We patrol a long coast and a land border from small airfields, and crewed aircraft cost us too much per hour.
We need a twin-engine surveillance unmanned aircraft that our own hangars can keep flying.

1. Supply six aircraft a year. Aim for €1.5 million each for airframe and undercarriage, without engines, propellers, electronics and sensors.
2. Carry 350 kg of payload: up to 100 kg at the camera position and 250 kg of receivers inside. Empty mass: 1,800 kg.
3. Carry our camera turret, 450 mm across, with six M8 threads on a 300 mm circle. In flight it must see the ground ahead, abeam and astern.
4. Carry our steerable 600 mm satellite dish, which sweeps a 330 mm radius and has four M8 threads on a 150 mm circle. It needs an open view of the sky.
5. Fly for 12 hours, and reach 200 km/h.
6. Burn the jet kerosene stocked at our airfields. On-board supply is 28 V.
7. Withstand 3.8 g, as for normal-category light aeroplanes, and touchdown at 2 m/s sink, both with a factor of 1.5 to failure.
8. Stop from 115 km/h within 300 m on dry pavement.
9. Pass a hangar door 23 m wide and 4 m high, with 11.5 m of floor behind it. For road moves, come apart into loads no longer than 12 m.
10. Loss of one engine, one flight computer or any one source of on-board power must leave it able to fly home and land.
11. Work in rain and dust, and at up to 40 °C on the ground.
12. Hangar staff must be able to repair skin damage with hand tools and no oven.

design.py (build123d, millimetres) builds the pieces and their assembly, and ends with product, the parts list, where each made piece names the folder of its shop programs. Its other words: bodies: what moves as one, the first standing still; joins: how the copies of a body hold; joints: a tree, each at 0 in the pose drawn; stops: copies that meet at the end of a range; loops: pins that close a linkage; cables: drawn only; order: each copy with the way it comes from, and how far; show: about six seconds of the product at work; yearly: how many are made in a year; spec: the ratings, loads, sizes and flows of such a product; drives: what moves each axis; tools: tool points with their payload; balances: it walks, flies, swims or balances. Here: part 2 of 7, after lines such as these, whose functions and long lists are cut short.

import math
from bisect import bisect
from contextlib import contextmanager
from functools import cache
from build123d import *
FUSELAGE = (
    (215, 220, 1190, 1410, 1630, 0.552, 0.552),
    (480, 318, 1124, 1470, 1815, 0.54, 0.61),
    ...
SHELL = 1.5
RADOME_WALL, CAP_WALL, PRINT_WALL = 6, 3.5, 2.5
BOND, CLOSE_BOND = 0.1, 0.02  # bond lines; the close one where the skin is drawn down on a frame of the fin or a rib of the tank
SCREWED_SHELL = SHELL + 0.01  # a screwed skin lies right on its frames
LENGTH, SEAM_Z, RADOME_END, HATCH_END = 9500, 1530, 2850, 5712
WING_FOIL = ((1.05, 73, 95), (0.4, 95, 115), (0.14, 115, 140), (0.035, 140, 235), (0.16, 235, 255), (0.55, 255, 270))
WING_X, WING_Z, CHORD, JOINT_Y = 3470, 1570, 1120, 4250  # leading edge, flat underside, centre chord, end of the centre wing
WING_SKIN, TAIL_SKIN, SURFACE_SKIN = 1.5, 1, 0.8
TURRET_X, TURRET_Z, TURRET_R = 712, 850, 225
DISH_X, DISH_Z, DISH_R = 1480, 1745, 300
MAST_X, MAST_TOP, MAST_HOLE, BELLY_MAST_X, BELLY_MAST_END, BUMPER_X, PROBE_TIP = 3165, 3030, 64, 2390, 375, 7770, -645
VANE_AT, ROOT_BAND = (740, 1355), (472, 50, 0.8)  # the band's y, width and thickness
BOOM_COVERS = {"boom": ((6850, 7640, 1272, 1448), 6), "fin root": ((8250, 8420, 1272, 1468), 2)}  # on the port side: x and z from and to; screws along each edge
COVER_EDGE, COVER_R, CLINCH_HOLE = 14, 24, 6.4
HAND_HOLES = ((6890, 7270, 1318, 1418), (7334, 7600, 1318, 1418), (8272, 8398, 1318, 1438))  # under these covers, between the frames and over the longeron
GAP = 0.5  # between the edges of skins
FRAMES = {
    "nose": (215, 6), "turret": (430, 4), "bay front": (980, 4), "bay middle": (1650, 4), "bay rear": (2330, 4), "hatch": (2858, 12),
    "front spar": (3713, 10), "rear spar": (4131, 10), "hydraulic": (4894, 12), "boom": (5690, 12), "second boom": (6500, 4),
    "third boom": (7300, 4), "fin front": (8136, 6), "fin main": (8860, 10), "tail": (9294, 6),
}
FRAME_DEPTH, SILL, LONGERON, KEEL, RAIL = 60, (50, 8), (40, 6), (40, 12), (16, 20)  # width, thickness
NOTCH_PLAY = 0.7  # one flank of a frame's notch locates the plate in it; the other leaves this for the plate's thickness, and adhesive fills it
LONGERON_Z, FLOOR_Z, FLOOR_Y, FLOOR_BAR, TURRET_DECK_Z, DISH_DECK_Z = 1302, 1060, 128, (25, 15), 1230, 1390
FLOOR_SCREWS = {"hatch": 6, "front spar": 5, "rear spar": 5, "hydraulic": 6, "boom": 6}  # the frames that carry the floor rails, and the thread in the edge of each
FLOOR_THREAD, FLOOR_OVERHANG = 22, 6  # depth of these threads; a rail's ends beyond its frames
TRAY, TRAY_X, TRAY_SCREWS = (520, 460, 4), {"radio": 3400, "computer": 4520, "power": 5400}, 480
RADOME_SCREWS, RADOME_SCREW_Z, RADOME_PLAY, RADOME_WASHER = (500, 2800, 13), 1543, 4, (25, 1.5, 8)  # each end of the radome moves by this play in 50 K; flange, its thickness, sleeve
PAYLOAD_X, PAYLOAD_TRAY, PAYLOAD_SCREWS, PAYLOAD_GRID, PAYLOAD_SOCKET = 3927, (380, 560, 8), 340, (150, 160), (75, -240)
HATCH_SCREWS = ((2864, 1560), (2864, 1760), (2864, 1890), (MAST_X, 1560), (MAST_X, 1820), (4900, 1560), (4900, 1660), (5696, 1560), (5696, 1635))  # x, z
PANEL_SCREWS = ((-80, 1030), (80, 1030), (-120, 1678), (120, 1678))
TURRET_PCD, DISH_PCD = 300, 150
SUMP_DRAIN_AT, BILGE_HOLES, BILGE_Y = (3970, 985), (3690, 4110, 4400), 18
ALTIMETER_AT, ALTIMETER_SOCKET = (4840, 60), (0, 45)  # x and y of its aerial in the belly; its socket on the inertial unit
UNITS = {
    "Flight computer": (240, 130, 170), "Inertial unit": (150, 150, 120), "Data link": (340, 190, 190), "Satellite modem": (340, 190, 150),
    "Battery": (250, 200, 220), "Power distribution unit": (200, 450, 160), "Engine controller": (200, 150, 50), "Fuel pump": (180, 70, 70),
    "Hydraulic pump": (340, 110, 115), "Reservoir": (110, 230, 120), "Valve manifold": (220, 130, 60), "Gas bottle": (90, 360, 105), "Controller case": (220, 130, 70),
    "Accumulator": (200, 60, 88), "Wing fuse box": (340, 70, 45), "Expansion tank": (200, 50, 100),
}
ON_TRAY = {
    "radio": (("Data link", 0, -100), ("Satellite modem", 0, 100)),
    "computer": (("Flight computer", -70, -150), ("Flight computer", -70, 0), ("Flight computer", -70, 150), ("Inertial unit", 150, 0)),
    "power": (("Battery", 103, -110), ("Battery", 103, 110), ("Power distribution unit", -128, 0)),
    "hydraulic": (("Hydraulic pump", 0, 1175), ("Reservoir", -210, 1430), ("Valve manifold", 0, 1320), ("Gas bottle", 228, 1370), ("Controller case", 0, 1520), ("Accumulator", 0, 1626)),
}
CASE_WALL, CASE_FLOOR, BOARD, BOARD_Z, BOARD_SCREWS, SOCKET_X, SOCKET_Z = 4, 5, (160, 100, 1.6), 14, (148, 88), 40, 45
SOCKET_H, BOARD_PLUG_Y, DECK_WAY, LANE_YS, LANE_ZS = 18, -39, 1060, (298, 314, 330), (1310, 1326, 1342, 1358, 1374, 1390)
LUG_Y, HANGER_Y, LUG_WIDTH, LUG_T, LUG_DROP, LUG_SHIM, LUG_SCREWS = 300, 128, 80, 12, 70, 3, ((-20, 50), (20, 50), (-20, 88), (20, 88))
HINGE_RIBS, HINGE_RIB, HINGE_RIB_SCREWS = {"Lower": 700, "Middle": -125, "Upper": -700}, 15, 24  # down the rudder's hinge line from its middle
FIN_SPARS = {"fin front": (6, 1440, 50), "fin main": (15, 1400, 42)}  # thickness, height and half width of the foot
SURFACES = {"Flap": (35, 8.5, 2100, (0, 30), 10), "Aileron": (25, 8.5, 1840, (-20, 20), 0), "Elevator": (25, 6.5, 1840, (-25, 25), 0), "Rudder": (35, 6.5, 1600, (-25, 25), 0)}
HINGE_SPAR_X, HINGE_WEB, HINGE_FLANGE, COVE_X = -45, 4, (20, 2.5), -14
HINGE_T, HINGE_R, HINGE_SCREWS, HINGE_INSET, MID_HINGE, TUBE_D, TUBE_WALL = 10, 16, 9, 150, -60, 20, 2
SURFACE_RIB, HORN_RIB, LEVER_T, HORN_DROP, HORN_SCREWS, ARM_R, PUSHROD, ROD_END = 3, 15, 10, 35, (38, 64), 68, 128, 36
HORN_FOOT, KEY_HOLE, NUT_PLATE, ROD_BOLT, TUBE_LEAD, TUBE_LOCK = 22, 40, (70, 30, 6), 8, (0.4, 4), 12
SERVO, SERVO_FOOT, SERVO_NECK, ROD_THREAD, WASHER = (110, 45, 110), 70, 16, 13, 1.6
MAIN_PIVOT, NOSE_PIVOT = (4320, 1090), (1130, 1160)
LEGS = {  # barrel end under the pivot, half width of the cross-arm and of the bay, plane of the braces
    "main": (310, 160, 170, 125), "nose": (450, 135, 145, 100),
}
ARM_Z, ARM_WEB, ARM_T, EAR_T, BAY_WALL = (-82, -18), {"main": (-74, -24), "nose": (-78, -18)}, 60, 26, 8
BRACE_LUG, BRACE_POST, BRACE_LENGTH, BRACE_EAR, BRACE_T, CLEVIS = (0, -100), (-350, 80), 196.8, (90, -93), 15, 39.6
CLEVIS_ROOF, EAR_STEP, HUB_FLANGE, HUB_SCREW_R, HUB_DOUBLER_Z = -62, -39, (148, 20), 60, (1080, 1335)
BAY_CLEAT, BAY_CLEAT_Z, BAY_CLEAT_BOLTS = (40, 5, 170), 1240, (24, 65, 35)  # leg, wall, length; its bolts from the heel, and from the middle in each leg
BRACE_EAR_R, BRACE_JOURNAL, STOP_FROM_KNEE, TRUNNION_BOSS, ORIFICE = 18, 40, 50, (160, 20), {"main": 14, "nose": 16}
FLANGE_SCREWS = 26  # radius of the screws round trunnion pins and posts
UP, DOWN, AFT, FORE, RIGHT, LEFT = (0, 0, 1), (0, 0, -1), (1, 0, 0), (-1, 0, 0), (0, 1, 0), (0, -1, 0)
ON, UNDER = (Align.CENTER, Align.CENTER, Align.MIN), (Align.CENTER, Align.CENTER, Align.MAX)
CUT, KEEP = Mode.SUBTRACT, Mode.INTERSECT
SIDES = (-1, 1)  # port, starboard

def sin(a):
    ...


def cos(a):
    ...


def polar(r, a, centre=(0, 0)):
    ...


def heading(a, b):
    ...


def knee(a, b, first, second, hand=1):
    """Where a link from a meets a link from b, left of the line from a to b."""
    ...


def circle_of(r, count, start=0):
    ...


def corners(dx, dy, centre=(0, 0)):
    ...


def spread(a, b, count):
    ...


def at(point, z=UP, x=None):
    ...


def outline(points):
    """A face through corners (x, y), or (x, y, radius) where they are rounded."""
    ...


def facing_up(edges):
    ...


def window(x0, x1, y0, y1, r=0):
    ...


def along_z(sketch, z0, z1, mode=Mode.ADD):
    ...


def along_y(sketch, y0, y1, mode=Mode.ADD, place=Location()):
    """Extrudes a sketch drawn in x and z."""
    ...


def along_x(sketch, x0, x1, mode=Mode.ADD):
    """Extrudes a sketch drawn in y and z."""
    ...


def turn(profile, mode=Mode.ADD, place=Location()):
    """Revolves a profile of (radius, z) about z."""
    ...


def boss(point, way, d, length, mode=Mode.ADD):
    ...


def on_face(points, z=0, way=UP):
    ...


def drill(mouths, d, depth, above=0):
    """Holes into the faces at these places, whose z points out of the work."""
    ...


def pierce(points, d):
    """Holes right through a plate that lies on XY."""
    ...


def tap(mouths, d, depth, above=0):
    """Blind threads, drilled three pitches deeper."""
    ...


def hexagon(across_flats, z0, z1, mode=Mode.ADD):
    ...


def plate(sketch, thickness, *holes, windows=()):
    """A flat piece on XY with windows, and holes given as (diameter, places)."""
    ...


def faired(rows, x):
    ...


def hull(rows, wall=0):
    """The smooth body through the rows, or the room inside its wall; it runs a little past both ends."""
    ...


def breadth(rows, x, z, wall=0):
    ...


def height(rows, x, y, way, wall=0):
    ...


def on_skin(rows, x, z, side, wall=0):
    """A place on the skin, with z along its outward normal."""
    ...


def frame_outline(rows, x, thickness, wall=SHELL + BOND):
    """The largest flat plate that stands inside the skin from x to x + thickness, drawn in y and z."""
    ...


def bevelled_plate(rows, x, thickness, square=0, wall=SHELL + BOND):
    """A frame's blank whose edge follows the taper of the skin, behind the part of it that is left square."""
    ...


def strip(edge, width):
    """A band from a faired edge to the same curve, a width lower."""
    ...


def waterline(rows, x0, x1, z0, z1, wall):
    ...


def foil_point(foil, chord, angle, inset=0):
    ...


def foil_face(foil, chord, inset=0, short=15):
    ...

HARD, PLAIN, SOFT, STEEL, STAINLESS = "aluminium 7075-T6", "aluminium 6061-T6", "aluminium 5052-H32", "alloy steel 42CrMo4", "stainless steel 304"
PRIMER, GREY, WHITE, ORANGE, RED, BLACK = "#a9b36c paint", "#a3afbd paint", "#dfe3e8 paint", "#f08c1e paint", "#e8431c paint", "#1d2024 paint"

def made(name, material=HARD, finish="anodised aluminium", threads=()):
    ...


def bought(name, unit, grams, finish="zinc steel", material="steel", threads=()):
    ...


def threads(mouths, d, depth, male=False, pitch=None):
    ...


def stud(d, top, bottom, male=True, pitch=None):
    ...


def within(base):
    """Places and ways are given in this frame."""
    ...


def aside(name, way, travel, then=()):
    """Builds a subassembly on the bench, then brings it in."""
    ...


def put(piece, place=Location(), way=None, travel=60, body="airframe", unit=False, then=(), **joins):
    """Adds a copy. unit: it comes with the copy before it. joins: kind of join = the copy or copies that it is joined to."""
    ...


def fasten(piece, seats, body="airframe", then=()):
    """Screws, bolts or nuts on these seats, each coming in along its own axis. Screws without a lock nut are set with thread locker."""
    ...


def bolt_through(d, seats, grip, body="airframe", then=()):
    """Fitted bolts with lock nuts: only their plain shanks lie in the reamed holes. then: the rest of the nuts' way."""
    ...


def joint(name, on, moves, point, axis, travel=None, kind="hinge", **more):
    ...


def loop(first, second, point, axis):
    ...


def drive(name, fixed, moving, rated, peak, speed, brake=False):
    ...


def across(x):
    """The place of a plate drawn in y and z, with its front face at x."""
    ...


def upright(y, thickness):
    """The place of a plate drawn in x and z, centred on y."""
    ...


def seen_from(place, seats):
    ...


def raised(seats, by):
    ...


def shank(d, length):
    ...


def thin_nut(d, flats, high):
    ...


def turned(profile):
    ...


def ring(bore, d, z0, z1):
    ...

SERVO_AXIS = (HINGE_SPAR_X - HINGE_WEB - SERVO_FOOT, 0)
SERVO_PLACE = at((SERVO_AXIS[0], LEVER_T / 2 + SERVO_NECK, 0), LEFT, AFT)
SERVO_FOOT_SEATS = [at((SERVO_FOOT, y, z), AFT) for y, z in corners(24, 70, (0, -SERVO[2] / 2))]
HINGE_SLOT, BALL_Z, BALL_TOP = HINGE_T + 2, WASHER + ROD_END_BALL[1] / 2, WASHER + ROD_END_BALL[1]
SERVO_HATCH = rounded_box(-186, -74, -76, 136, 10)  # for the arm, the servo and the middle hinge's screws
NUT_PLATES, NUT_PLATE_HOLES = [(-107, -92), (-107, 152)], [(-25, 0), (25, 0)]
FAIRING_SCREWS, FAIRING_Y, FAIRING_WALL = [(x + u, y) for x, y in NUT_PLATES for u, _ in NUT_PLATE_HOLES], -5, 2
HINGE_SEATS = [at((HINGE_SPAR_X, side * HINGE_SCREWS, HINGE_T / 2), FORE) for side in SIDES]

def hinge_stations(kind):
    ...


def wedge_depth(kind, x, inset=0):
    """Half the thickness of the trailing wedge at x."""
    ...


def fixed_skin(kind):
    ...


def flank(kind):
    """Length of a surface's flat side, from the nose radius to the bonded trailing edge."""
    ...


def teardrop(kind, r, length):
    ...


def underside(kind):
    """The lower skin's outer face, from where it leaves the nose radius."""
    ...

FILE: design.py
def key_holes(kind):
    """Where a key reaches the screws of the two outer hinges."""
    return [underside(kind) * Pos(-98, side * (hinge_stations(kind)[2] - 25)) for side in SIDES]


def horn_seats(kind):
    return [underside(kind) * at((x, 0, 0), DOWN) for x in HORN_SCREWS]


def tube_lock(kind, r):
    """A place at radius r on the axis of the set screw, which stands in the horn rib and enters a hole of the hinge tube."""
    return Rot(0, SURFACES[kind][1], 0) * Pos(0, 0, r)


def surface_skin(kind):
    r, half, span = SURFACES[kind][:3]
    outer, inner = teardrop(kind, r, flank(kind)), teardrop(kind, r - SURFACE_SKIN, flank(kind))
    with BuildPart() as skin:
        along_y(facing_up([*outer, Edge.make_line(outer[-1] @ 1, inner[-1] @ 1), *inner[::-1], Edge.make_line(inner[0] @ 0, outer[0] @ 0)]), -span / 2, span / 2)
        for y in hinge_stations(kind):
            along_y(outline([(1, 0), polar(2 * r, 90 - half, (1, 0)), (-3 * r, 0), polar(2 * r, half - 90, (1, 0))]), y - HINGE_SLOT / 2, y + HINGE_SLOT / 2, CUT)
        drill([*horn_seats(kind), tube_lock(kind, r)], 5.5, 2)
    return skin.part


def surface_rib(kind, thickness):
    r = SURFACES[kind][0]
    edges = teardrop(kind, r - SURFACE_SKIN - BOND / 2, flank(kind) - 25)
    with BuildPart() as rib:
        extrude(facing_up([*edges, Edge.make_line(edges[-1] @ 1, edges[0] @ 0)]), amount=thickness)
        pierce([(0, 0)], TUBE_D)
        if thickness == HORN_RIB:
            drill(seen_from(upright(0, thickness), [tube_lock(kind, r)]), 5, r)
            tap(raised(seen_from(upright(0, thickness), horn_seats(kind)), -SURFACE_SKIN), 5, 14)
        else:
            pierce([(1.9 * r, 0)], 0.9 * r)
    return rib.part


TUBE_R, TUBE_HOLE = TUBE_D / 2 - 0.02, at((TUBE_D / 2, 0, 0), AFT)


def tube_outside(kind):
    half, (lead, long) = SURFACES[kind][2] / 2, TUBE_LEAD
    return [(TUBE_R - lead, -half), (TUBE_R, long - half), (TUBE_R, half - long), (TUBE_R - lead, half)]


def hinge_tube(kind):
    """The hinge pin: ground, pushed in dry through the reamed ribs, and drawn out again to change a bush."""
    half, bore = SURFACES[kind][2] / 2, TUBE_D / 2 - TUBE_WALL
    with BuildPart() as tube:
        turn([(bore, -half), *tube_outside(kind), (bore, half)])
        drill([TUBE_HOLE], 5.1, TUBE_D)
    return tube.part


def hinge_spar_section(kind):
    inset, front, back = fixed_skin(kind) + BOND, HINGE_SPAR_X - HINGE_FLANGE[0], HINGE_SPAR_X - HINGE_WEB
    upper = [(x, wedge_depth(kind, x, inset + more)) for x, more in ((HINGE_SPAR_X, 0), (front, 0), (front, HINGE_FLANGE[1]), (back, HINGE_FLANGE[1]))]
    return upper + [(x, -z) for x, z in reversed(upper)]


def hinge_screw_seats(kind):
    return [upright(y, HINGE_T) * seat for y in hinge_stations(kind) for seat in raised(HINGE_SEATS, HINGE_WEB)]


SERVO_SCREW_SEATS = [SERVO_PLACE * seat for seat in raised(SERVO_FOOT_SEATS, HINGE_WEB)]
HINGE_RIB_SEATS = [at((HINGE_SPAR_X, y, side * HINGE_RIB_SCREWS), AFT) for y in HINGE_RIBS.values() for side in SIDES]


def hinge_spar_screws(kind):
    return SERVO_SCREW_SEATS + HINGE_RIB_SEATS * (kind == "Rudder")


def hinge_spar(kind):
    with BuildPart() as spar:
        along_y(outline(hinge_spar_section(kind)), -SURFACES[kind][2] / 2, SURFACES[kind][2] / 2)
        drill(hinge_screw_seats(kind), 5.5, HINGE_WEB)
        drill(hinge_spar_screws(kind), 6.6, HINGE_WEB)
    return spar.part


def cut_cove(kind, place, way, before=3, after=3, trim=None):
    """Cuts a fixed upper (1) or lower (-1) skin back for its control surface; the lower one also gets the servo's hatch and the key holes."""
    r, half, span = SURFACES[kind][:3]
    face = place * Rot(0, way * half, 0) * Pos(0, 0, way * r)
    extrude(face * window(COVE_X - 5, 500, -span / 2 - before, span / 2 + after, 2), amount=6, dir=trim, both=True, mode=CUT)
    if way < 0:
        extrude(face * outline(SERVO_HATCH), amount=6, dir=trim, both=True, mode=CUT)
        drill([place * seat for seat in key_holes(kind)], KEY_HOLE, 4, 4)
        drill([face * seat for seat in on_face(FAIRING_SCREWS)], 5.5, 4, 4)


@made("Flap skin", PLAIN, GREY)
def make_flap_skin():
    return surface_skin("Flap")


@made("Flap rib")
def make_flap_rib():
    return surface_rib("Flap", SURFACE_RIB)


@made("Flap horn rib")
def make_flap_horn_rib():
    return surface_rib("Flap", HORN_RIB)


@made("Flap hinge spar", PLAIN)
def make_flap_hinge_spar():
    return hinge_spar("Flap")


@made("Flap tube", PLAIN)
def make_flap_tube():
    return hinge_tube("Flap")


@made("Aileron skin", PLAIN, GREY)
def make_aileron_skin():
    return surface_skin("Aileron")


@made("Aileron rib")
def make_aileron_rib():
    return surface_rib("Aileron", SURFACE_RIB)


@made("Aileron horn rib")
def make_aileron_horn_rib():
    return surface_rib("Aileron", HORN_RIB)


@made("Aileron hinge spar", PLAIN)
def make_aileron_hinge_spar():
    return hinge_spar("Aileron")


@made("Aileron tube", PLAIN)
def make_aileron_tube():
    return hinge_tube("Aileron")


@made("Elevator skin", PLAIN, GREY)
def make_elevator_skin():
    return surface_skin("Elevator")


@made("Elevator rib")
def make_elevator_rib():
    return surface_rib("Elevator", SURFACE_RIB)


@made("Elevator horn rib")
def make_elevator_horn_rib():
    return surface_rib("Elevator", HORN_RIB)


@made("Elevator hinge spar", PLAIN)
def make_elevator_hinge_spar():
    return hinge_spar("Elevator")


@made("Rudder skin", PLAIN, GREY)
def make_rudder_skin():
    return surface_skin("Rudder")


@made("Rudder rib")
def make_rudder_rib():
    return surface_rib("Rudder", SURFACE_RIB)


@made("Rudder horn rib")
def make_rudder_horn_rib():
    return surface_rib("Rudder", HORN_RIB)


@made("Rudder hinge spar", PLAIN)
def make_rudder_hinge_spar():
    return hinge_spar("Rudder")


@made("Rudder tube", PLAIN)
def make_rudder_tube():
    return hinge_tube("Rudder")


def linkage(kind):
    """The pins of horn and servo arm, in x and z."""
    pin = (Rot(0, SURFACES[kind][4], 0) * underside(kind) * Pos(0, 0, -HORN_DROP)).position
    return (pin.X, pin.Z), knee(SERVO_AXIS, (pin.X, pin.Z), ARM_R, PUSHROD, -1)


def fit_servo(name, piece, angle, way, body="airframe"):
    """A servo with its shaft along z, in its own frame."""
    case = put(piece, Location(), way, 60, body)
    shaft = put(piece + " shaft", Rot(0, 0, angle), body=name + " arm", unit=True)
    joint(name + " servo", body, name + " arm", (0, 0, 0), UP)
    return case, shaft


def fit_arm(name, angle):
    put("Servo arm", Pos(0, 0, SERVO_NECK) * Rot(0, 0, angle), UP, 30, name + " arm")
    fasten("Lock nut M12", [Pos(0, 0, SERVO_NECK + LEVER_T)], name + " arm")


def join_pushrod(body, first, second):
    """Screws the ends onto a rod and locks them; each ball is clamped to its lever."""
    put("Pushrod", at((0, 0, 0), AFT), body=body)
    for x, way, lever_body in ((0, FORE, first), (PUSHROD, AFT, second)):
        put("Jam nut M8", at((x, 0, 0), way, RIGHT) * Pos(0, 0, -ROD_END - 4), way, 20, body)
        put("Rod end", at((x, 0, 0), way, RIGHT), way, 16, body)
        put("Rod end ball", at((x, 0, 0), way, RIGHT), body=lever_body, unit=True)


def fit_pushrod(name, moves, arm_pin, horn_pin):
    """The rod between two levers whose faces lie on z = 0. A flap drive's peak of 4.4 kN bends the bolts to 670 MPa."""
    body = name + " rod"
    put("Washer M8", Pos(*arm_pin), UP, 10, name + " arm")
    put("Washer M8", Pos(*horn_pin), UP, 10, moves)
    with within(Pos(*arm_pin, BALL_Z) * Rot(0, 0, heading(arm_pin, horn_pin))), aside(body, UP, 14):
        join_pushrod(body, name + " arm", moves)
    for pin, lever_body in ((arm_pin, name + " arm"), (horn_pin, moves)):
        bolt_through(ROD_BOLT, [Pos(*pin, BALL_TOP)], BALL_TOP + LEVER_T, lever_body)
    joint(name + " rod", name + " arm", body, (*arm_pin, BALL_Z), UP)
    loop(body, moves, (*horn_pin, BALL_Z), UP)


def fit_hinge_spar(name, kind, place, way, **joins):
    """The hinge spar, with its servo and arm."""
    angle = heading(SERVO_AXIS, linkage(kind)[1])
    with aside(name + " drive", way, 120), within(place):
        spar = put(kind + " hinge spar", **joins)
        with within(SERVO_PLACE):
            motor = fit_servo(name, "Flap servo" if kind == "Flap" else "Servo", angle, FORE)
            fit_arm(name, angle)
        fasten("Button screw M6x16", SERVO_SCREW_SEATS)
    drive(name, *motor, *{"Flap": (200, 300, 5, True), "Rudder": (86, 144, 60)}.get(kind, (73, 122, 60)))  # where the linkage gives least
    return spar


def hang_surface(name, kind, place):
    _, _, span, travel, setting = SURFACES[kind]
    swung, outer = Rot(0, setting, 0), hinge_stations(kind)[2]
    with within(place):
        with aside(name, AFT, 80):
            skin = put(kind + " skin", swung, body=name)
            put(kind + " horn rib", swung * upright(0, HORN_RIB), RIGHT, span / 2 + 20, name, glue=skin)
            put(kind + " rib", swung * upright(MID_HINGE - (HINGE_SLOT + SURFACE_RIB) / 2, SURFACE_RIB), LEFT, span / 2, name, glue=skin)
            for y in (outer + (HINGE_T + SURFACE_RIB) / 2 + 0.2, (span - SURFACE_RIB) / 2):
                for side in SIDES:
                    put(kind + " rib", swung * upright(side * y, SURFACE_RIB), (0, side, 0), span / 2 - y + 20, name, glue=skin)
            for k, y in enumerate(hinge_stations(kind)):
                with aside(f"{name} hinge {k + 1}", FORE, 70):
                    put("Hinge bush", upright(y, HINGE_T), RIGHT, 15, press=put("Hinge lug", upright(y, HINGE_T)))
            put(("Aileron" if kind == "Elevator" else kind) + " tube", swung * tube_lock(kind, 0) * at((0, 0, 0), RIGHT, UP), RIGHT, span + 20, name)
            fasten(f"Set screw M5x{TUBE_LOCK}", [swung * tube_lock(kind, TUBE_D / 2 - TUBE_WALL - 1 + TUBE_LOCK)], name)
            put("Horn", swung * underside(kind) * upright(0, LEVER_T), DOWN, 30, name)
            fasten("Screw M5x35", [swung * seat for seat in raised(horn_seats(kind), HORN_FOOT)], name)
        fasten("Screw M5x16", hinge_screw_seats(kind), then=[(-20, 0, 0), (0, 0, 300)])
        joint(name, "airframe", name, (0, MID_HINGE, 0), RIGHT, [end - setting for end in travel])


def rig_surface(name, kind, place, skin):
    horn_pin, arm_pin = linkage(kind)
    with within(place):
        with within(at((0, -LEVER_T / 2, 0), LEFT, AFT)):
            fit_pushrod(name, name, arm_pin, horn_pin)
        with within(underside(kind)):
            for x, y in NUT_PLATES:
                put("Nut plate", Pos(x, y, fixed_skin(kind) + BOND / 2), UP, 3, then=[(-20, 0, 0), (0, -math.copysign(38, y), 0), (0, 0, -80)], glue=skin)
            crown = BOND if kind == "Rudder" else 0  # the fin's flank is not quite flat
            put("Pushrod fairing", Pos(0, 0, -crown), DOWN)
            fasten("Button screw M5x10", on_face(FAIRING_SCREWS, -FAIRING_WALL - crown, DOWN))
        for seat in key_holes(kind):
            put("Blanking grommet", seat, -Plane(seat).z_dir, 10, snap=skin)


# ======== Fuselage
WING = Pos(WING_X, 0, WING_Z)
NOSE_X, NOSE_R, NOSE_Z = FUSELAGE[0][0], FUSELAGE[0][1], FUSELAGE[0][3]
TAIL_END, NOSE_BAY = FUSELAGE[-1][0], LEGS["nose"][2]
BAY_FRONT, BAY_MIDDLE, BAY_REAR = sum(FRAMES["bay front"]), FRAMES["bay middle"][0], FRAMES["bay rear"][0]
SILL_RUN, LONGERON_RUN = (sum(FRAMES["nose"]), sum(FRAMES["boom"])), (FRAMES["rear spar"][0], sum(FRAMES["fin main"]))
KEEL_RUN, SPINE_RUN = (BAY_REAR, FRAMES["tail"][0]), (FRAMES["boom"][0], FRAMES["fin front"][0] - FIN_SPARS["fin front"][0])
HATCH_SEATS = [on_skin(FUSELAGE, x, z, side) for x, z in HATCH_SCREWS for side in SIDES]
MAST_WAY = at((MAST_X, 0, faired(FUSELAGE, MAST_X)[3] - 1), (faired(FUSELAGE, MAST_X - 0.5)[3] - faired(FUSELAGE, MAST_X + 0.5)[3], 0, 1))
MAST_SEAT = Pos(MAST_X, 0, round(faired(FUSELAGE, MAST_X)[3]) - 10)
SOCKET_SEAT, SWITCH_SEAT = on_skin(FUSELAGE, 5250, 1400, 1), on_skin(FUSELAGE, 5380, 1400, 1)
VANE_WAY = Plane(on_skin(FUSELAGE, *VANE_AT, 1))
VANE_SEAT = at(VANE_WAY.origin, VANE_WAY.z_dir, VANE_WAY.z_dir.cross(Vector(UP)))


def radome_seats(side):
    return [on_skin(FUSELAGE, x, RADOME_SCREW_Z, side) for x in spread(*RADOME_SCREWS)]


def radome_holes():
    """The middle screws locate the radome; toward its ends the holes widen, and it slides under its washers as it warms."""
    plays = spread(-RADOME_PLAY, RADOME_PLAY, RADOME_SCREWS[2])
    return [(seat, RADOME_WASHER[2] + GAP + math.ceil(2 * abs(play))) for side in SIDES for seat, play in zip(radome_seats(side), plays)]


def under_belly(x):
    z = faired(FUSELAGE, x)[1]
    return at((x, 0, z), (faired(FUSELAGE, x + 0.5)[1] - faired(FUSELAGE, x - 0.5)[1], 0, -1), RIGHT)


def sump_drain_seat(side):
    return on_skin(FUSELAGE, *SUMP_DRAIN_AT, side)


def altimeter_seat():
    x, y = ALTIMETER_AT
    belly = lambda dx, dy: height(FUSELAGE, x + dx, y + dy, -1)
    return at((x, y, belly(0, 0)), (belly(0.5, 0) - belly(-0.5, 0), belly(0, 0.5) - belly(0, -0.5), -1))


def bilge_holes(side):
    """Beside the keel, where the belly is lowest."""
    return [under_belly(x) * Pos(side * BILGE_Y, 0) for x in BILGE_HOLES]


def boom_cover_seats(*names):
    return [on_skin(FUSELAGE, x, z, -1) for (x0, x1, z0, z1), count in map(BOOM_COVERS.get, names)
            for x in spread(x0 + COVER_R, x1 - COVER_R, count) for z in (z0 + COVER_EDGE, z1 - COVER_EDGE)]


def wing_clearance():
    return Pos(WING_X, WING_Z) * foil_face(WING_FOIL, CHORD, -GAP, 0)


def fin_spar_bolts(frame):
    x, (_, foot, half) = FRAMES[frame][0], FIN_SPARS[frame]
    return [(side * (half - 18), z) for side in SIDES for z in (foot + 20, round(faired(FUSELAGE, x)[3]) - 45)]


def fin_way(frame):
    """The opening in the skin for a spar of the fin and the cables ahead of it, seen from the side."""
    x, (thickness, _, half) = FRAMES[frame][0], FIN_SPARS[frame]
    ends = (x - thickness - 100, x + 14)
    return outline([(end, height(FUSELAGE, end, half + 2, 1, SHELL)) for end in ends] + [(end, 1700) for end in reversed(ends)])


@cache
def fuselage_wall():
    return hull(FUSELAGE) - hull(FUSELAGE, SHELL)


def fuselage_shell(side):
    nose_z = WING_Z + foil_point(WING_FOIL, CHORD, 180).Y
    with BuildPart() as shell:
        add(fuselage_wall())
        along_y(outline([(NOSE_X + GAP, 800), (TAIL_END - GAP, 800), (TAIL_END - GAP, 1900), (HATCH_END + GAP, 1900), (HATCH_END + GAP, SEAM_Z - GAP),
                         (WING_X + CHORD - 40, SEAM_Z - GAP), (WING_X + CHORD - 40, WING_Z + 5), (WING_X + 5, nose_z), (WING_X + 5, SEAM_Z - GAP), (NOSE_X + GAP, SEAM_Z - GAP)]),
                *sorted((side * GAP / 2, side * 600)), KEEP)
        along_y(wing_clearance(), -600, 600, CUT)
        boss((TURRET_X, 0, 900), UP, 2 * TURRET_R + 12, 380, CUT)
        along_z(window(BAY_FRONT + 40, BAY_REAR - 5, -NOSE_BAY, NOSE_BAY, 25), 800, 1200, CUT)
        for frame in FIN_SPARS:
            along_y(fin_way(frame), -600, 600, CUT)
        drill([under_belly(BELLY_MAST_X), under_belly(BUMPER_X)], 10, 5, 5)
        drill([sump_drain_seat(side)], 12.5, 5, 5)
        drill(bilge_holes(side), 8, 5, 5)
        if side > 0:
            drill([SOCKET_SEAT, SWITCH_SEAT, VANE_SEAT, altimeter_seat()], 16.5, 5, 5)
        else:
            for hole in HAND_HOLES:
                along_y(window(*hole, COVER_R), -600, 0, CUT)
            drill(boom_cover_seats(*BOOM_COVERS), CLINCH_HOLE, 5, 5)
    return shell.part


@made("Port fuselage shell", SOFT, GREY)
def make_port_fuselage_shell():
    return fuselage_shell(-1)


@made("Starboard fuselage shell", SOFT, GREY)
def make_starboard_fuselage_shell():
    return fuselage_shell(1)


def boom_cover(name):
    """It lies on the skin, on a film of sealant, and is screwed to clinch nuts in it."""
    with BuildPart() as cover:
        add(hull(FUSELAGE, -BOND - SHELL))
        along_y(window(*BOOM_COVERS[name][0], COVER_R), -600, 0, KEEP)
        add(hull(FUSELAGE, -BOND), mode=CUT)
        drill(boom_cover_seats(name), 5.5, 5, 5)
    return cover.part


@made("Boom cover", SOFT, GREY)
def make_boom_cover():
    return boom_cover("boom")


@made("Fin root cover", SOFT, GREY)
def make_fin_root_cover():
    return boom_cover("fin root")


@bought("Clinch nut", "self-clinching nut M5 for a 6.4 mm hole in sheet of 1.4 mm or more", 0.8, threads=stud(5, 2, -1.4, False))
def make_clinch_nut():
    shank_r = CLINCH_HOLE / 2 + 0.01
    return turned([(2.5, -1.4), (shank_r, -1.4), (shank_r, 0), (4.35, 0), (4.35, 2), (2.5, 2)])


@made("Dorsal hatch", SOFT, GREY)
def make_dorsal_hatch():
    nose_z = WING_Z + foil_point(WING_FOIL, CHORD, 180).Y
    with BuildPart() as hatch:
        add(fuselage_wall())
        along_y(outline([(RADOME_END + GAP, SEAM_Z + GAP), (WING_X - 2 * GAP, SEAM_Z + GAP), (WING_X - 2 * GAP, nose_z + 3), (WING_X + 100, nose_z + 3), (WING_X + CHORD - 12, WING_Z + 4),
                         (WING_X + CHORD, WING_Z + 4), (WING_X + CHORD, SEAM_Z + GAP), (HATCH_END, SEAM_Z + GAP), (HATCH_END, 2200), (RADOME_END + GAP, 2200)]), -600, 600, KEEP)
        along_y(wing_clearance(), -600, 600, CUT)
        drill(HATCH_SEATS, 5.5, 5, 5)
        drill([MAST_WAY], MAST_HOLE + 1.5, 10, 10)
    return hatch.part


@made("Radome", "ASA", "#8e949d paint")
def make_radome():
    with BuildPart() as radome:
        add(hull(FUSELAGE))
        add(hull(FUSELAGE, RADOME_WALL), mode=CUT)
        along_y(window(NOSE_X + RADOME_PLAY + 1, RADOME_END - RADOME_PLAY, SEAM_Z + BOND, 2200), -600, 600, KEEP)
        for d in {d for _, d in radome_holes()}:
            drill([seat for seat, size in radome_holes() if size == d], d, 10, 5)
    return radome.part


@bought("Radome screw", "stainless panel screw M5 x 18 with a captive PTFE-faced washer 25 x 1.5 and sleeve 8 x 6.1", 10, "stainless steel", "stainless steel", stud(5, -RADOME_WALL - BOND, -18))
def make_radome_screw():
    """It is tightened on its sleeve, which stands on the rail."""
    (flange, thickness, sleeve), grip = RADOME_WASHER, RADOME_WALL + BOND
    with BuildPart() as screw:
        turn([*shank(5, 18)[:-1], (2.5, -grip), (sleeve / 2, -grip), (sleeve / 2, 0), (flange / 2, 0), (flange / 2, thickness), (5, thickness), (3, thickness + 2.5), (0, thickness + 2.5)])
        hexagon(3, thickness, thickness + 2.5, CUT)
    return screw.part


def dome(r, length, tip, slope, fullness, wall=0, skirt=0):
    """Half section of a rounded end along z, which leaves its base at a slope and ends in a flat of radius tip."""
    base = r - wall * math.hypot(1, slope)
    poles = [(base, 0), (base - slope * fullness * (length - wall), fullness * (length - wall)), (tip + (base - tip) * fullness * 0.75, length - wall), (tip, length - wall)]
    rest = [poles[-1], (0, length - wall), (0, -skirt), (base + slope * skirt, -skirt), poles[0]]
    return Plane.XZ * facing_up([Edge.make_bezier(*poles), *(Edge.make_line(a, b) for a, b in zip(rest, rest[1:]) if math.dist(a, b))])


NOSE_DOME = (NOSE_R, NOSE_X, 20, 0.45, 0.52)


@made("Nose cap", "ASA", "#f2561d paint")
def make_nose_cap():
    with BuildPart() as cap:
        revolve(dome(*NOSE_DOME), axis=Axis.Z)
        revolve(dome(*NOSE_DOME, CAP_WALL), axis=Axis.Z, mode=CUT)
        split(bisect_by=Plane.XY.offset(1.5 * BOND))
        drill([Pos(0, 0, NOSE_X)], 20.5, 10)
    return cap.part


def end_cone(*shape):
    """A printed end with a flange inside its rim, by which it is bonded to a frame."""
    with BuildPart() as cone:
        revolve(dome(*shape), axis=Axis.Z)
        revolve(dome(*shape, PRINT_WALL), axis=Axis.Z, mode=CUT)
        turn(ring(2 * shape[0] - 44, 2 * shape[0] - 4.4, 0, PRINT_WALL))
    return cone.part


@made("Tail cone", "PA12", GREY)
def make_tail_cone():
    return end_cone(FUSELAGE[-1][1], LENGTH - TAIL_END, 10, 0.18, 0.75)


def blister(rows, seat, long, r, proud):
    """A hollow bulge on a skin: what stands out of an ellipsoid that lies along it."""
    normal = Plane(seat).z_dir
    place = at(seat.position - normal * (r - proud), Vector(AFT) - normal * normal.X, -normal)
    with BuildPart() as bulge:
        for wall, mode in ((0, Mode.ADD), (PRINT_WALL, CUT)):
            arc = Edge.make_spline([Vector((r - wall) * cos(a), (long - wall) * sin(a)) for a in spread(-80, 80, 9)])
            back = [arc @ 1, (0, (arc @ 1).Y), (0, (arc @ 0).Y), arc @ 0]
            revolve(place * (Plane.XZ * facing_up([arc, *(Edge.make_line(a, b) for a, b in zip(back, back[1:]))])), axis=Axis.Z.located(place), mode=mode)
        add(hull(rows, -BOND), mode=CUT)
    return bulge.part


@made("Port cheek radome", "PA12", "#aeb6b8 paint")
def make_port_cheek_radome():
    return blister(FUSELAGE, on_skin(FUSELAGE, 318, 1412, -1), 140, 150, 32)


@made("Starboard cheek radome", "PA12", "#aeb6b8 paint")
def make_starboard_cheek_radome():
    return mirror(make_port_cheek_radome(), Plane.XZ)


def band_edge(x, way):
    return height(FUSELAGE, x, KEEL[1] / 2, way, SHELL + BOND)


def floor_seats(name):
    """Where the floor rails lie on a frame."""
    x, thickness = FRAMES[name]
    return on_face([(x + thickness / 2, side * FLOOR_Y) for side in SIDES], FLOOR_Z)

def frame(name, top=None, floor=None, windows=None, holes=(), bevelled=False):
    """A ring inside the skin, notched for the longerons that cross it. top: where it is cut off; floor: the flat lower edge of its opening."""
    x, thickness = FRAMES[name]
    faces, crosses = (x, x + thickness), lambda run: run[0] < x + thickness and x < run[1]
    with BuildPart() as ring_frame:
        if bevelled:
            bevelled_plate(FUSELAGE, x, thickness)
        else:
            extrude(frame_outline(FUSELAGE, x, thickness, SHELL + (CLOSE_BOND if name in FIN_SPARS else BOND)), amount=thickness)
        if windows is None:
            windows = [frame_outline(FUSELAGE, x, 0, FRAME_DEPTH) & window(-600, 600, floor or 0, 2200)]
        for opening in windows:
            along_z(opening, 0, thickness, CUT)
        if top:
            along_z(window(-600, 600, top, 2300), 0, thickness, CUT)
        for run, z, (width, high) in ((SILL_RUN, SEAM_Z - SILL[1], SILL), (LONGERON_RUN, LONGERON_Z, LONGERON)):
            if crosses(run) and (top or 2300) > z:
                inner = min(breadth(FUSELAGE, u, v, SHELL + BOND) for u in faces for v in (z, z + high)) - width - 0.3
                for side in SIDES:
                    along_z(window(*sorted((side * inner, side * 600)), z - BOND / 2, z + high + NOTCH_PLAY), 0, thickness, CUT)
        for run, way in ((KEEL_RUN, -1), (SPINE_RUN, 1)):
            if crosses(run):
                inner = way * (min(way * band_edge(u, way) for u in faces) - KEEL[0] - 0.3)
                along_z(window(-(KEEL[1] + BOND) / 2, KEEL[1] / 2 + NOTCH_PLAY, *sorted((inner, inner + way * 100))), 0, thickness, CUT)
        for d, points in holes:
            pierce(points, d)
        if seats := [seat for seat in HATCH_SEATS if faces[0] < seat.position.X < faces[1]]:
            tap(seen_from(across(x), seats), 5, 14)
        if name in FLOOR_SCREWS:
            tap(seen_from(across(x), floor_seats(name)), FLOOR_SCREWS[name], FLOOR_THREAD)
    return ring_frame.part


SILL_Z, BAY_TIE_Z = SEAM_Z - SILL[1], DISH_DECK_Z - 24
LUG_BOLTS = [(side * LUG_Y, WING_Z - LUG_DROP) for side in SIDES]


@made("Nose frame")
def make_nose_frame():
    return frame("nose", top=SEAM_Z, windows=[window(-110, 110, 1260, 1350, 30)], holes=[(16.5, [(0, NOSE_Z)]), (90, [(-120, 1440), (120, 1440)])])


@made("Turret frame")
def make_turret_frame():
    return frame("turret", top=SILL_Z, windows=[window(-190, 190, 1290, 1470, 50)], bevelled=True)


@made("Bay front frame")
def make_bay_front_frame():
    return frame("bay front", top=SILL_Z, windows=[window(-330, 330, 1420, 1485, 25), window(-330, -220, 1250, 1380, 40), window(220, 330, 1250, 1380, 40)], holes=[cleat_holes(AFT)], bevelled=True)


@made("Bay middle frame")
def make_bay_middle_frame():
    outside = NOSE_BAY + BAY_WALL + BOND
    windows = [window(-outside, outside, 900, BAY_TIE_Z), window(-385, 385, DISH_DECK_Z, 1700, 30), window(-385, -220, 1140, 1330, 30), window(220, 385, 1140, 1330, 30)]
    return frame("bay middle", top=SILL_Z, windows=windows, holes=[cleat_holes(FORE)])


@made("Bay rear frame")
def make_bay_rear_frame():
    return frame("bay rear", top=SILL_Z, windows=[window(-400, -195, 1130, 1470, 60), window(195, 400, 1130, 1470, 60)])


@made("Hatch frame")
def make_hatch_frame():
    return frame("hatch", floor=FLOOR_Z)


@made("Front spar frame")
def make_front_spar_frame():
    return frame("front spar", top=WING_Z, windows=[window(-355, 355, FLOOR_Z, 1440, 110)], holes=[(16, LUG_BOLTS), (60, [(y, 1505) for y in (-160, 0, 160)])])


@made("Rear spar frame")
def make_rear_spar_frame():
    return frame("rear spar", top=WING_Z, windows=[window(-350, 350, FLOOR_Z, 1440, 110)], holes=[(16, LUG_BOLTS), (60, [(y, 1505) for y in (-160, 0, 160)])])


@made("Hydraulic frame")
def make_hydraulic_frame():
    return frame("hydraulic", floor=FLOOR_Z, holes=[(8, PANEL_SCREWS)])


@made("Boom frame")
def make_boom_frame():
    return frame("boom", floor=FLOOR_Z)


@made("Second boom frame")
def make_second_boom_frame():
    return frame("second boom")


@made("Third boom frame")
def make_third_boom_frame():
    return frame("third boom")


@made("Fin front frame")
def make_fin_front_frame():
    return frame("fin front", windows=[window(-140, 140, 1170, 1420, 90)], holes=[(10, fin_spar_bolts("fin front"))])


@made("Fin main frame")
def make_fin_main_frame():
    """Its edge follows the taper of the skin, which takes the fin's roll over the whole width of the bond."""
    return frame("fin main", windows=[window(-90, 90, 1255, 1385, 60)], holes=[(10, fin_spar_bolts("fin main"))], bevelled=True)


@made("Tail frame")
def make_tail_frame():
    return frame("tail", windows=[], holes=[(110, [(0, FUSELAGE[-1][3] + 10)])])


MAST_ARCH = across(MAST_X - RAIL[1] / 2)


@made("Mast arch")
def make_mast_arch():
    x, thickness = MAST_ARCH.position.X, RAIL[1]
    with BuildPart() as arch:
        extrude(frame_outline(FUSELAGE, x, thickness, SCREWED_SHELL), amount=thickness)
        along_z(frame_outline(FUSELAGE, x, 0, 42), 0, thickness, CUT)
        along_z(window(-600, 600, 0, SEAM_Z), 0, thickness, CUT)
        along_z(window(-40, 40, MAST_SEAT.position.Z, 2300), 0, thickness, CUT)
        tap(seen_from(MAST_ARCH, [seat for seat in HATCH_SEATS if abs(seat.position.X - MAST_X) < 1]), 5, 14)
        drill(seen_from(MAST_ARCH, [MAST_SEAT]), 12, 45)
    return arch.part


@made("Sill", finish=PRIMER)
def make_sill():
    return plate(strip(waterline(FUSELAGE, *SILL_RUN, SILL_Z, SEAM_Z, SHELL), SILL[0]), SILL[1])


@made("Longeron", finish=PRIMER)
def make_longeron():
    return plate(strip(waterline(FUSELAGE, *LONGERON_RUN, LONGERON_Z, LONGERON_Z + LONGERON[1], SHELL), LONGERON[0]), LONGERON[1])


@made("Keel", finish=PRIMER)
def make_keel():
    with BuildPart() as keel:
        extrude(strip([(x, band_edge(x, -1)) for x in spread(*KEEL_RUN, 60)], -KEEL[0]), amount=KEEL[1])
        tap(seen_from(upright(0, KEEL[1]), [under_belly(BELLY_MAST_X), under_belly(BUMPER_X)]), 8, 22)
        drill(seen_from(upright(0, KEEL[1]), [under_belly(BELLY_MAST_X)]), 6.8, KEEL[0] + 5)
    return keel.part


@made("Spine")
def make_spine():
    return plate(strip([(x, band_edge(x, 1)) for x in spread(*SPINE_RUN, 30)], KEEL[0]), KEEL[1])


def cover_rail(rows, run, z, wall, side, seats):
    """A tapped strip behind the edge of a cover."""
    with BuildPart() as rail:
        extrude(strip([(x, side * y) for x, y in waterline(rows, run[0] - 30, run[1] + 30, z, z + RAIL[1], wall)], side * RAIL[0]), amount=RAIL[1])
        drill(seen_from(Pos(0, 0, z), seats), 5, 40)
    return rail.part


@made("Port radome rail", PLAIN)
def make_port_radome_rail():
    return cover_rail(FUSELAGE, RADOME_SCREWS, SEAM_Z, RADOME_WALL, -1, radome_seats(-1))


@made("Starboard radome rail", PLAIN)
def make_starboard_radome_rail():
    return cover_rail(FUSELAGE, RADOME_SCREWS, SEAM_Z, RADOME_WALL, 1, radome_seats(1))


def bay_holes(leg, pivot, way):
    """Bores and screw holes for a leg's trunnion pin, its brace's pin and stop, and its cylinder's post; way is 1 where the leg folds forward."""
    centres = [(pivot[0] + way * x, pivot[1] + z) for x, z in ((0, 0), BRACE_POST, STOP_POSTS[leg], JACK_POSTS[leg])]
    return (25, centres), (6, [polar(FLANGE_SCREWS, a, centre) for centre in centres for a in (90, 210, 330)])


def bay_wall_outline(rows, x0, x1, y, upper):
    lower = Edge.make_spline([Vector(x, height(rows, x, y + BAY_WALL, -1, SHELL + BOND)) for x in spread(x0, x1, 20)])
    rest = [lower @ 1, *upper, lower @ 0]
    return facing_up([lower, *(Edge.make_line(a, b) for a, b in zip(rest, rest[1:]))])


def on_nose_wall(point):
    return NOSE_PIVOT[0] - point[0], NOSE_PIVOT[1] + point[1]


HUB_SCREWS = circle_of(HUB_SCREW_R, 6)
HUB_HOLES = [on_nose_wall((BRACE_POST[0] + u, BRACE_POST[1] + v)) for u, v in HUB_SCREWS]
BAY_CLEATS = [at((x, NOSE_BAY + BAY_WALL + TRUNNION_BOSS[1], BAY_CLEAT_Z), RIGHT, along) for x, along in ((BAY_FRONT, UP), (BAY_MIDDLE, DOWN))]
CLEAT_SEATS = [seat for end in SIDES for seat in (Pos(end * BAY_CLEAT_BOLTS[1], BAY_CLEAT_BOLTS[0], BAY_CLEAT[1]), at((end * BAY_CLEAT_BOLTS[2], BAY_CLEAT[1], BAY_CLEAT_BOLTS[0]), RIGHT))]


def bay_cleat_seats(way):
    """The cleats' bolts whose heads face this way."""
    return [seat for seat in (place * seat for place in BAY_CLEATS for seat in CLEAT_SEATS) if Plane(seat).z_dir.dot(Vector(way)) > 0.5]


def cleat_holes(way):
    return 8, [(seat.position.Y, seat.position.Z) for seat in bay_cleat_seats(way)]


@made("Bay cleat")
def make_bay_cleat():
    """Bolts an end of the hub's doubler, and the wall under it, to a frame."""
    with BuildPart() as cleat:
        angle_bar(*BAY_CLEAT)
        drill(CLEAT_SEATS, 8, BAY_CLEAT[1])
    return cleat.part


@made("Nose bay wall")
def make_nose_bay_wall():
    front, back = FRAMES["bay middle"][0] - BOND, sum(FRAMES["bay middle"]) + BOND
    upper = [(BAY_REAR, DISH_DECK_Z), (back, DISH_DECK_Z), (back, BAY_TIE_Z), (front, BAY_TIE_Z), (front, DISH_DECK_Z), (BAY_FRONT, DISH_DECK_Z)]
    shape = bay_wall_outline(FUSELAGE, BAY_FRONT, BAY_REAR, NOSE_BAY, upper)
    holes = *bay_holes("nose", NOSE_PIVOT, -1), (10.5, HUB_HOLES), (8, [(seat.position.X, seat.position.Z) for seat in bay_cleat_seats(RIGHT)])
    return plate(shape, BAY_WALL, *holes, windows=[window(x0, x1, z, 1330, 50) for x0, x1, z in ((1230, 1400, 1200), (1920, 2080, 1095), (2120, 2280, 1095))])


@made("Dish deck")
def make_dish_deck():
    outside = NOSE_BAY + BAY_WALL
    return plate(window(BAY_FRONT, BAY_REAR, -outside, outside), 4, (9, [polar(DISH_PCD / 2, a, (DISH_X, 0)) for a in (45, 135, 225, 315)]), (30, [(DECK_WAY, 0)]))


DECK_CLEAT, DECK_HALF = (30, 4), 175


@made("Turret deck")
def make_turret_deck():
    bolts = [polar(TURRET_PCD / 2, 60 * k, (TURRET_X, 0)) for k in range(6)]
    return plate(window(sum(FRAMES["turret"]), FRAMES["bay front"][0], -DECK_HALF, DECK_HALF), 8, (9, bolts), (200, [(TURRET_X, 0)]))


def angle_bar(leg, wall, length):
    """Angle section along x, with its heel on the axis and its legs along y and z."""
    along_x(outline([(0, 0), (leg, 0), (leg, wall), (wall, wall), (wall, leg), (0, leg)]), -length / 2, length / 2)


@made("Deck cleat", PLAIN)
def make_deck_cleat():
    with BuildPart() as cleat:
        angle_bar(*DECK_CLEAT, 2 * DECK_HALF)
    return cleat.part


FLOOR_RUN = (FRAMES["hatch"][0] - FLOOR_OVERHANG, sum(FRAMES["boom"]) + FLOOR_OVERHANG)
FLOOR_FIXINGS = [({5: 5.5, 6: 6.6}[d], (floor_seats(name)[0].position.X, 0)) for name, d in FLOOR_SCREWS.items()]
FLOOR_HOLES = [(x + side * pitch / 2, 0) for x, pitch in [*((x, TRAY_SCREWS) for x in TRAY_X.values()), (PAYLOAD_X, PAYLOAD_SCREWS)] for side in SIDES]


@made("Floor rail", PLAIN)
def make_floor_rail():
    with BuildPart() as rail:
        along_x(window(-FLOOR_BAR[0] / 2, FLOOR_BAR[0] / 2, 0, FLOOR_BAR[1]), *FLOOR_RUN)
        pierce(FLOOR_HOLES, 6)
        for d, point in FLOOR_FIXINGS:
            pierce([point], d)
    return rail.part


# ======== Equipment
def feet(unit, centre=(0, 0)):
    return corners(UNITS[unit][0] - 20, UNITS[unit][1] - 20, centre)


def foot_threads(unit):
    return threads(on_face(feet(unit), 0, DOWN), 5, 13)


def tray_holes(name):
    return [point for unit, *centre in ON_TRAY[name] for point in feet(unit, centre)]


def tray_windows(name):
    return [window(x - UNITS[u][0] / 2 + 25, x + UNITS[u][0] / 2 - 25, y - UNITS[u][1] / 2 + 25, y + UNITS[u][1] / 2 - 25, 15) for u, x, y in ON_TRAY[name] if UNITS[u][1] > 80]


def tray(name):
    shape = window(-TRAY[0] / 2, TRAY[0] / 2, -TRAY[1] / 2, TRAY[1] / 2, 15)
    return plate(shape, TRAY[2], (5.5, tray_holes(name)), (6.6, corners(TRAY_SCREWS, 2 * FLOOR_Y)), windows=tray_windows(name))


@made("Radio tray")
def make_radio_tray():
    return tray("radio")


@made("Computer tray")
def make_computer_tray():
    return tray("computer")


@made("Power tray")
def make_power_tray():
    return tray("power")


@made("Payload tray")
def make_payload_tray():
    """Under the wing, with twelve M8 hard points and a socket for 250 kg of receivers."""
    (long, wide, thickness), (dx, dy) = PAYLOAD_TRAY, PAYLOAD_GRID
    points = [(x, y) for x in spread(-dx, dx, 3) for y in spread(-1.5 * dy, 1.5 * dy, 4)]
    shape = window(-long / 2, long / 2, -wide / 2, wide / 2, 15)
    return plate(shape, thickness, (8, points), (6.6, corners(PAYLOAD_SCREWS, 2 * FLOOR_Y)), (22.2, [PAYLOAD_SOCKET]), (100, [(side * dx / 2, 0) for side in SIDES]))


@made("Hydraulic panel")
def make_hydraulic_panel():
    half = [(100, 1012, 10), (100, 1105, 10), (282, 1105, 20), (282, 1595, 20), (140, 1595, 10), (140, 1694, 10)]
    return plate(outline(half + [(-y, z, r) for y, z, r in reversed(half)]), TRAY[2], (5.5, tray_holes("hydraulic")), (9, PANEL_SCREWS), windows=tray_windows("hydraulic"))


def unit_base(unit, high):
    long, wide, _ = UNITS[unit]
    extrude(window(-long / 2, long / 2, -wide / 2, wide / 2, 5), amount=high)
    drill(on_face(feet(unit), 0, DOWN), 5, 13)


POWER_SOCKETS = [(x, y) for y in spread(-200, 200, 9) for x in spread(-78, 78, 4)]  # 20 mm for fingers between the plugs' 30 mm rings
AIR_PORTS, AIR_TEE = (-100, -80), (22, 14)  # x of the pitot and static tees; their height and half length


def avionics_box(unit, ribs=True, sockets=((-SOCKET_X, 0), (SOCKET_X, 0)), d=28):
    """A ribbed case with round connectors on top."""
    long, wide, high = UNITS[unit]
    with BuildPart() as box:
        unit_base(unit, high)
        if ribs:
            with Locations(*[(x, side * wide / 2, high / 2 + 5) for x in spread(30 - long / 2, long / 2 - 30, 7) for side in SIDES]):
                Box(8, 8, high - 35, mode=CUT)
        with Locations(*on_face(sockets, high)):
            Cylinder(d / 2, SOCKET_H, align=ON)
    return box.part


@bought("Flight computer", "flight control computer 28 V 2 A with air-data sensors, CAN, RS-422 and 1553B", 5500, BLACK, "aluminium", foot_threads("Flight computer"))
def make_flight_computer():
    top, (high, half) = UNITS["Flight computer"][2], AIR_TEE
    with BuildPart() as computer:
        add(avionics_box("Flight computer"))
        for x in AIR_PORTS:
            boss((x, 0, top), UP, 10, high + 5)
            boss((x, -half, top + high), RIGHT, 6, 2 * half)
    return computer.part


@bought("Inertial unit", "inertial and satellite navigation unit with radio altimeter, 28 V 1 A", 3800, "#c7a53c paint", "aluminium", foot_threads("Inertial unit"))
def make_inertial_unit():
    return avionics_box("Inertial unit", False, [(-SOCKET_X, 0), (SOCKET_X, 0), ALTIMETER_SOCKET])


@bought("Data link", "line-of-sight data link transceiver 28 V 10 A", 14000, BLACK, "aluminium", foot_threads("Data link"))
def make_data_link():
    return avionics_box("Data link")


@bought("Satellite modem", "satellite modem with amplifier 28 V 14 A", 11000, "#59616b paint", "aluminium", foot_threads("Satellite modem"))
def make_satellite_modem():
    return avionics_box("Satellite modem")


@bought("Battery", "sealed lead-acid aircraft battery 24 V 28 Ah", 28000, "#2f4f7f paint", "lead", foot_threads("Battery"))
def make_battery():
    return avionics_box("Battery", False)


@bought("Power distribution unit", "power distribution unit 28 V 200 A with bus contactors and electronic fuses", 9000, "#59616b paint", "aluminium", foot_threads("Power distribution unit"))
def make_power_distribution_unit():
    return avionics_box("Power distribution unit", sockets=POWER_SOCKETS, d=22)


@bought("Hydraulic pump", "hydraulic power pack 28 V 25 A, 180 bar, 1.5 l/min, with filter, check valve and relay", 7500, BLACK, "steel", foot_threads("Hydraulic pump"))
def make_hydraulic_pump():
    with BuildPart() as pump:
        unit_base("Hydraulic pump", 15)
        turn([(0, -165), (28, -165), (28, -90), (42, -90), (42, -10), (52, -10), (52, 165, 12), (0, 165)], place=at((0, 0, 63), AFT))
    return pump.part


@bought("Reservoir", "pressurised hydraulic reservoir 1.5 l, filled", 3200, "stainless steel", "stainless steel", foot_threads("Reservoir"))
def make_reservoir():
    with BuildPart() as tank:
        unit_base("Reservoir", 15)
        bands = [point for z in (-70, 55) for point in ((53, z), (55, z), (55, z + 15), (53, z + 15))]
        turn([(0, -110), (53, -110, 8), *bands, (53, 110, 8), (12, 110), (12, 128), (0, 128)], place=at((0, 0, 65), RIGHT))
    return tank.part


@bought("Accumulator", "hydraulic piston accumulator 0.5 l, 210 bar, with cradle", 2400, "stainless steel", "stainless steel", foot_threads("Accumulator"))
def make_accumulator():
    with BuildPart() as store:
        unit_base("Accumulator", 15)
        turn([(0, -105), (9, -105), (9, -90), (38, -90, 8), (38, 95, 8), (0, 95)], place=at((0, 0, 50), AFT))
    return store.part


@bought("Valve manifold", "hydraulic manifold with two solenoid valves and two proportional pressure-reducing valves 28 V 1 A, pressure switch, parking, relief and shuttle valves", 4200, "#b0407a paint", "aluminium", foot_threads("Valve manifold"))
def make_valve_manifold():
    with BuildPart() as block:
        unit_base("Valve manifold", 40)
        for x, y in corners(110, 60):
            boss((x, y, 40), UP, 36, 55)
    return block.part


@bought("Gas bottle", "emergency nitrogen bottle 1.5 l, 200 bar, with release valve and cradle", 2900, "#8d9296 paint", "aluminium", foot_threads("Gas bottle"))
def make_gas_bottle():
    with BuildPart() as bottle:
        unit_base("Gas bottle", 15)
        turn([(0, -170), (45, -170, 35), (45, 150, 30), (12, 150), (12, 185), (20, 185), (20, 215), (0, 215)], place=at((0, 0, 58), RIGHT))
    return bottle.part


CASE = UNITS["Controller case"]
RECEPTACLE = [(0, -12), (11, -12), (11, 0), (17, 0), (17, 3), (13, 3), (13, 20), (10, 20), (10, 8), (0, 8)]
CONNECTOR_SEATS = [at((side * SOCKET_X, -CASE[1] / 2, SOCKET_Z), LEFT) for side in SIDES]


@made("Controller case", PLAIN, "black anodised aluminium")
def make_controller_case():
    x, y = CASE[0] / 2 - CASE_WALL, CASE[1] / 2 - CASE_WALL
    quarter = [(x, y - 15, 8.5), (x - 15, y - 15, 6), (x - 15, y, 8.5)]
    half = quarter + [(-u, v, r) for u, v, r in reversed(quarter)]
    with BuildPart() as case:
        extrude(window(-CASE[0] / 2, CASE[0] / 2, -CASE[1] / 2, CASE[1] / 2, 8), amount=CASE[2])
        along_z(outline(half + [(-u, -v, r) for u, v, r in half]), BOARD_Z, CASE[2], CUT)
        along_z(window(6 - BOARD_SCREWS[0] / 2, BOARD_SCREWS[0] / 2 - 6, 5 - y, y - 5, 10), CASE_FLOOR, BOARD_Z, CUT)
        tap(on_face(feet("Controller case"), 0, DOWN) + on_face(feet("Controller case"), CASE[2]), 5, 14)
        tap(on_face(corners(*BOARD_SCREWS), BOARD_Z), 3, 8)
        drill(CONNECTOR_SEATS, 22.2, CASE_WALL)
    return case.part


@made("Controller lid", PLAIN, "black anodised aluminium")
def make_controller_lid():
    return plate(window(-CASE[0] / 2, CASE[0] / 2, -CASE[1] / 2, CASE[1] / 2, 8), 4, (5.5, feet("Controller case")))


@made("Controller board", "FR4", "green")
def make_controller_board():
    return plate(window(-BOARD[0] / 2, BOARD[0] / 2, -BOARD[1] / 2, BOARD[1] / 2), BOARD[2], (3.2, corners(*BOARD_SCREWS)))


@bought("Controller connector", "keyed circular connector MIL-DTL-38999, jam-nut receptacle, 18 pins, 7.5 A", 40, "#9a8a55 paint", "aluminium", stud(22, 0, -12, pitch=1))
def make_controller_connector():
    return turned(RECEPTACLE)


@bought("Payload connector", "keyed circular connector MIL-DTL-38999, jam-nut receptacle, 8 pins, 23 A", 40, "#9a8a55 paint", "aluminium", stud(22, 0, -12, pitch=1))
def make_payload_connector():
    return turned(RECEPTACLE)


@bought("Connector nut", "hex lock nut M22x1, 26 across flats, 2.5 high", 4, threads=stud(22, 2.5, 0, False, 1))
def make_connector_nut():
    return thin_nut(22, 26, 2.5)


@bought("Master switch", "sealed key master switch 28 V 10 A, two poles", 55, RED, "brass", stud(16, 0, -26))
def make_master_switch():
    with BuildPart() as switch:
        turn([(0, -26), (8, -26), (8, 0), (16, 0), (14, 5), (0, 5)])
        along_z(window(-11, 11, -2, 2), 5, 16)
    return switch.part


@bought("Ground socket", "two-pole ground charging socket 28 V 16 A with cap", 80, BLACK, "brass", stud(16, 0, -26))
def make_ground_socket():
    return turned([(0, -26), (8, -26), (8, 0), (22, 0), (20, 6), (0, 6)])


@bought("Air data probe", "heated pitot-static boom 28 V 3 A, with two hose tails", 900, "#4a4f55 paint", "stainless steel", stud(16, -NOSE_X, -NOSE_X - 30))
def make_air_data_probe():
    return turned([(0, -NOSE_X - 30), (8, -NOSE_X - 30), (8, -NOSE_X), (10, -NOSE_X), (10, 0.2), (19, 0.2), (12, 20), (11, 320), (4, 340), (3, -PROBE_TIP), (0, -PROBE_TIP)])


@bought("Flow vane", "angle-of-attack vane with encoder 28 V 0.1 A", 300, "#4a4f55 paint", "aluminium", stud(16, 0, -26))
def make_flow_vane():
    with BuildPart() as vane:
        turn([(0, -26), (8, -26), (8, 0), (42, 0), (40, 3), (14, 3), (12, 12), (0, 12)])
        along_y(outline([(-8, 10), (40, 10), (90, 70), (60, 70)]), -2, 2)
    return vane.part


@bought("Mast aerial", "omnidirectional data-link mast aerial", 1600, "#6f7c8a paint", "glass laminate", stud(12, 0, -26))
def make_mast_aerial():
    high = MAST_TOP - MAST_SEAT.position.Z
    return turned([(0, -26), (6, -26), (6, 0), (29, 0), (27, 60), (16, high - 45), (20, high - 40), (20, high, 10), (0, high)])


@bought("Belly aerial", "data-link belly mast aerial with twin stubs", 700, "#6f7c8a paint", "glass laminate", stud(8, 0, -19))
def make_belly_aerial():
    high = round(under_belly(BELLY_MAST_X).position.Z) - BELLY_MAST_END
    with BuildPart() as aerial:
        turn([(0, -19), (4, -19), (4, 0), (28, 0), (20, 40), (17, high - 115), (58, high - 112), (58, high - 95), (0, high - 95)])
        for side in SIDES:
            boss((0, side * 40, high - 95), UP, 16, 95)
    return aerial.part


@bought("Altimeter aerial", "flat radio altimeter aerial 4.3 GHz, sending and receiving, with bulkhead stud", 120, GREY, "glass laminate", stud(16, 0, -26))
def make_altimeter_aerial():
    return turned([(0, -26), (8, -26), (8, 0), (45, 0), (42, 3), (0, 3)])


@bought("Tail bumper", "polyurethane tail bumper with stud", 600, "#3b424a paint", "polyurethane", stud(8, 0, -19))
def make_tail_bumper():
    with BuildPart() as bumper:
        loft([window(-25, 25, -105, 105, 24), Pos(0, 0, 50) * window(-18, 18, -75, 75, 17)])
        boss((0, 0, 0), DOWN, 8, 19)
    return bumper.part


TURRET_UNIT = "stabilised day and thermal camera turret 28 V 12 A, with torque motors, encoders and slip ring"
TURRET_TOP, BALL_HALF = TURRET_DECK_Z - TURRET_Z, 150
TURRET_SEATS = on_face(circle_of(TURRET_PCD / 2, 6), TURRET_TOP)


@bought("Turret base", TURRET_UNIT, 9000, GREY, "aluminium", threads(TURRET_SEATS, 8, 16))
def make_turret_base():
    with BuildPart() as base:
        turn([(60, TURRET_TOP - 78), (180, TURRET_TOP - 78), (180, TURRET_TOP), (20, TURRET_TOP), (20, TURRET_TOP + 25), (0, TURRET_TOP + 25), (0, TURRET_TOP - 20), (75, TURRET_TOP - 20), (75, TURRET_TOP - 40), (60, TURRET_TOP - 40)])
        drill(TURRET_SEATS, 8, 16)
    return base.part


@bought("Turret yoke", TURRET_UNIT, 14000, "#8b98a6 paint", "aluminium")
def make_turret_yoke():
    with BuildPart() as yoke:
        top = TURRET_TOP - 80
        turn([(0, -TURRET_R), (TURRET_R, -TURRET_R, TURRET_R - 1), (TURRET_R, top), (59.95, top), (59.95, top + 40.05), (74.9, top + 40.05), (74.9, top + 59.9), (0, top + 59.9)])
        along_z(window(-300, 300, -BALL_HALF - 1, BALL_HALF + 1), -300, 130, CUT)
        boss((0, -BALL_HALF - 1, 0), RIGHT, 2 * TURRET_R - 2, 2 * BALL_HALF + 2, CUT)
        boss((0, -BALL_HALF - 25, 0), RIGHT, 60, 2 * BALL_HALF + 50, CUT)
    return yoke.part


WINDOW_X = -192


@bought("Turret ball", TURRET_UNIT, 30000, "#8b98a6 paint", "aluminium")
def make_turret_ball():
    with BuildPart() as ball:
        Sphere(TURRET_R - 3, rotation=(90, 0, 0))
        along_z(window(WINDOW_X, 300, -BALL_HALF, BALL_HALF), -300, 300, KEEP)
        boss((0, -BALL_HALF - 24.9, 0), RIGHT, 59.9, 2 * BALL_HALF + 49.8)
    return ball.part


@bought("Turret window", TURRET_UNIT, 600, "#0c1420 plastic", "glass")
def make_turret_window():
    with BuildPart() as pane:
        boss((WINDOW_X, 0, 0), FORE, 216, 5)
        for y, z, d in ((-38, 22, 104), (58, 30, 62), (28, -56, 56)):
            drill([at((WINDOW_X - 5, y, z), FORE)], d, 2)
    return pane.part


DISH_UNIT = "two-axis satellite dish 600 mm, 28 V 4 A, with geared motors, encoders and rotary joint"
DISH_FOOT = DISH_DECK_Z + 4 - DISH_Z
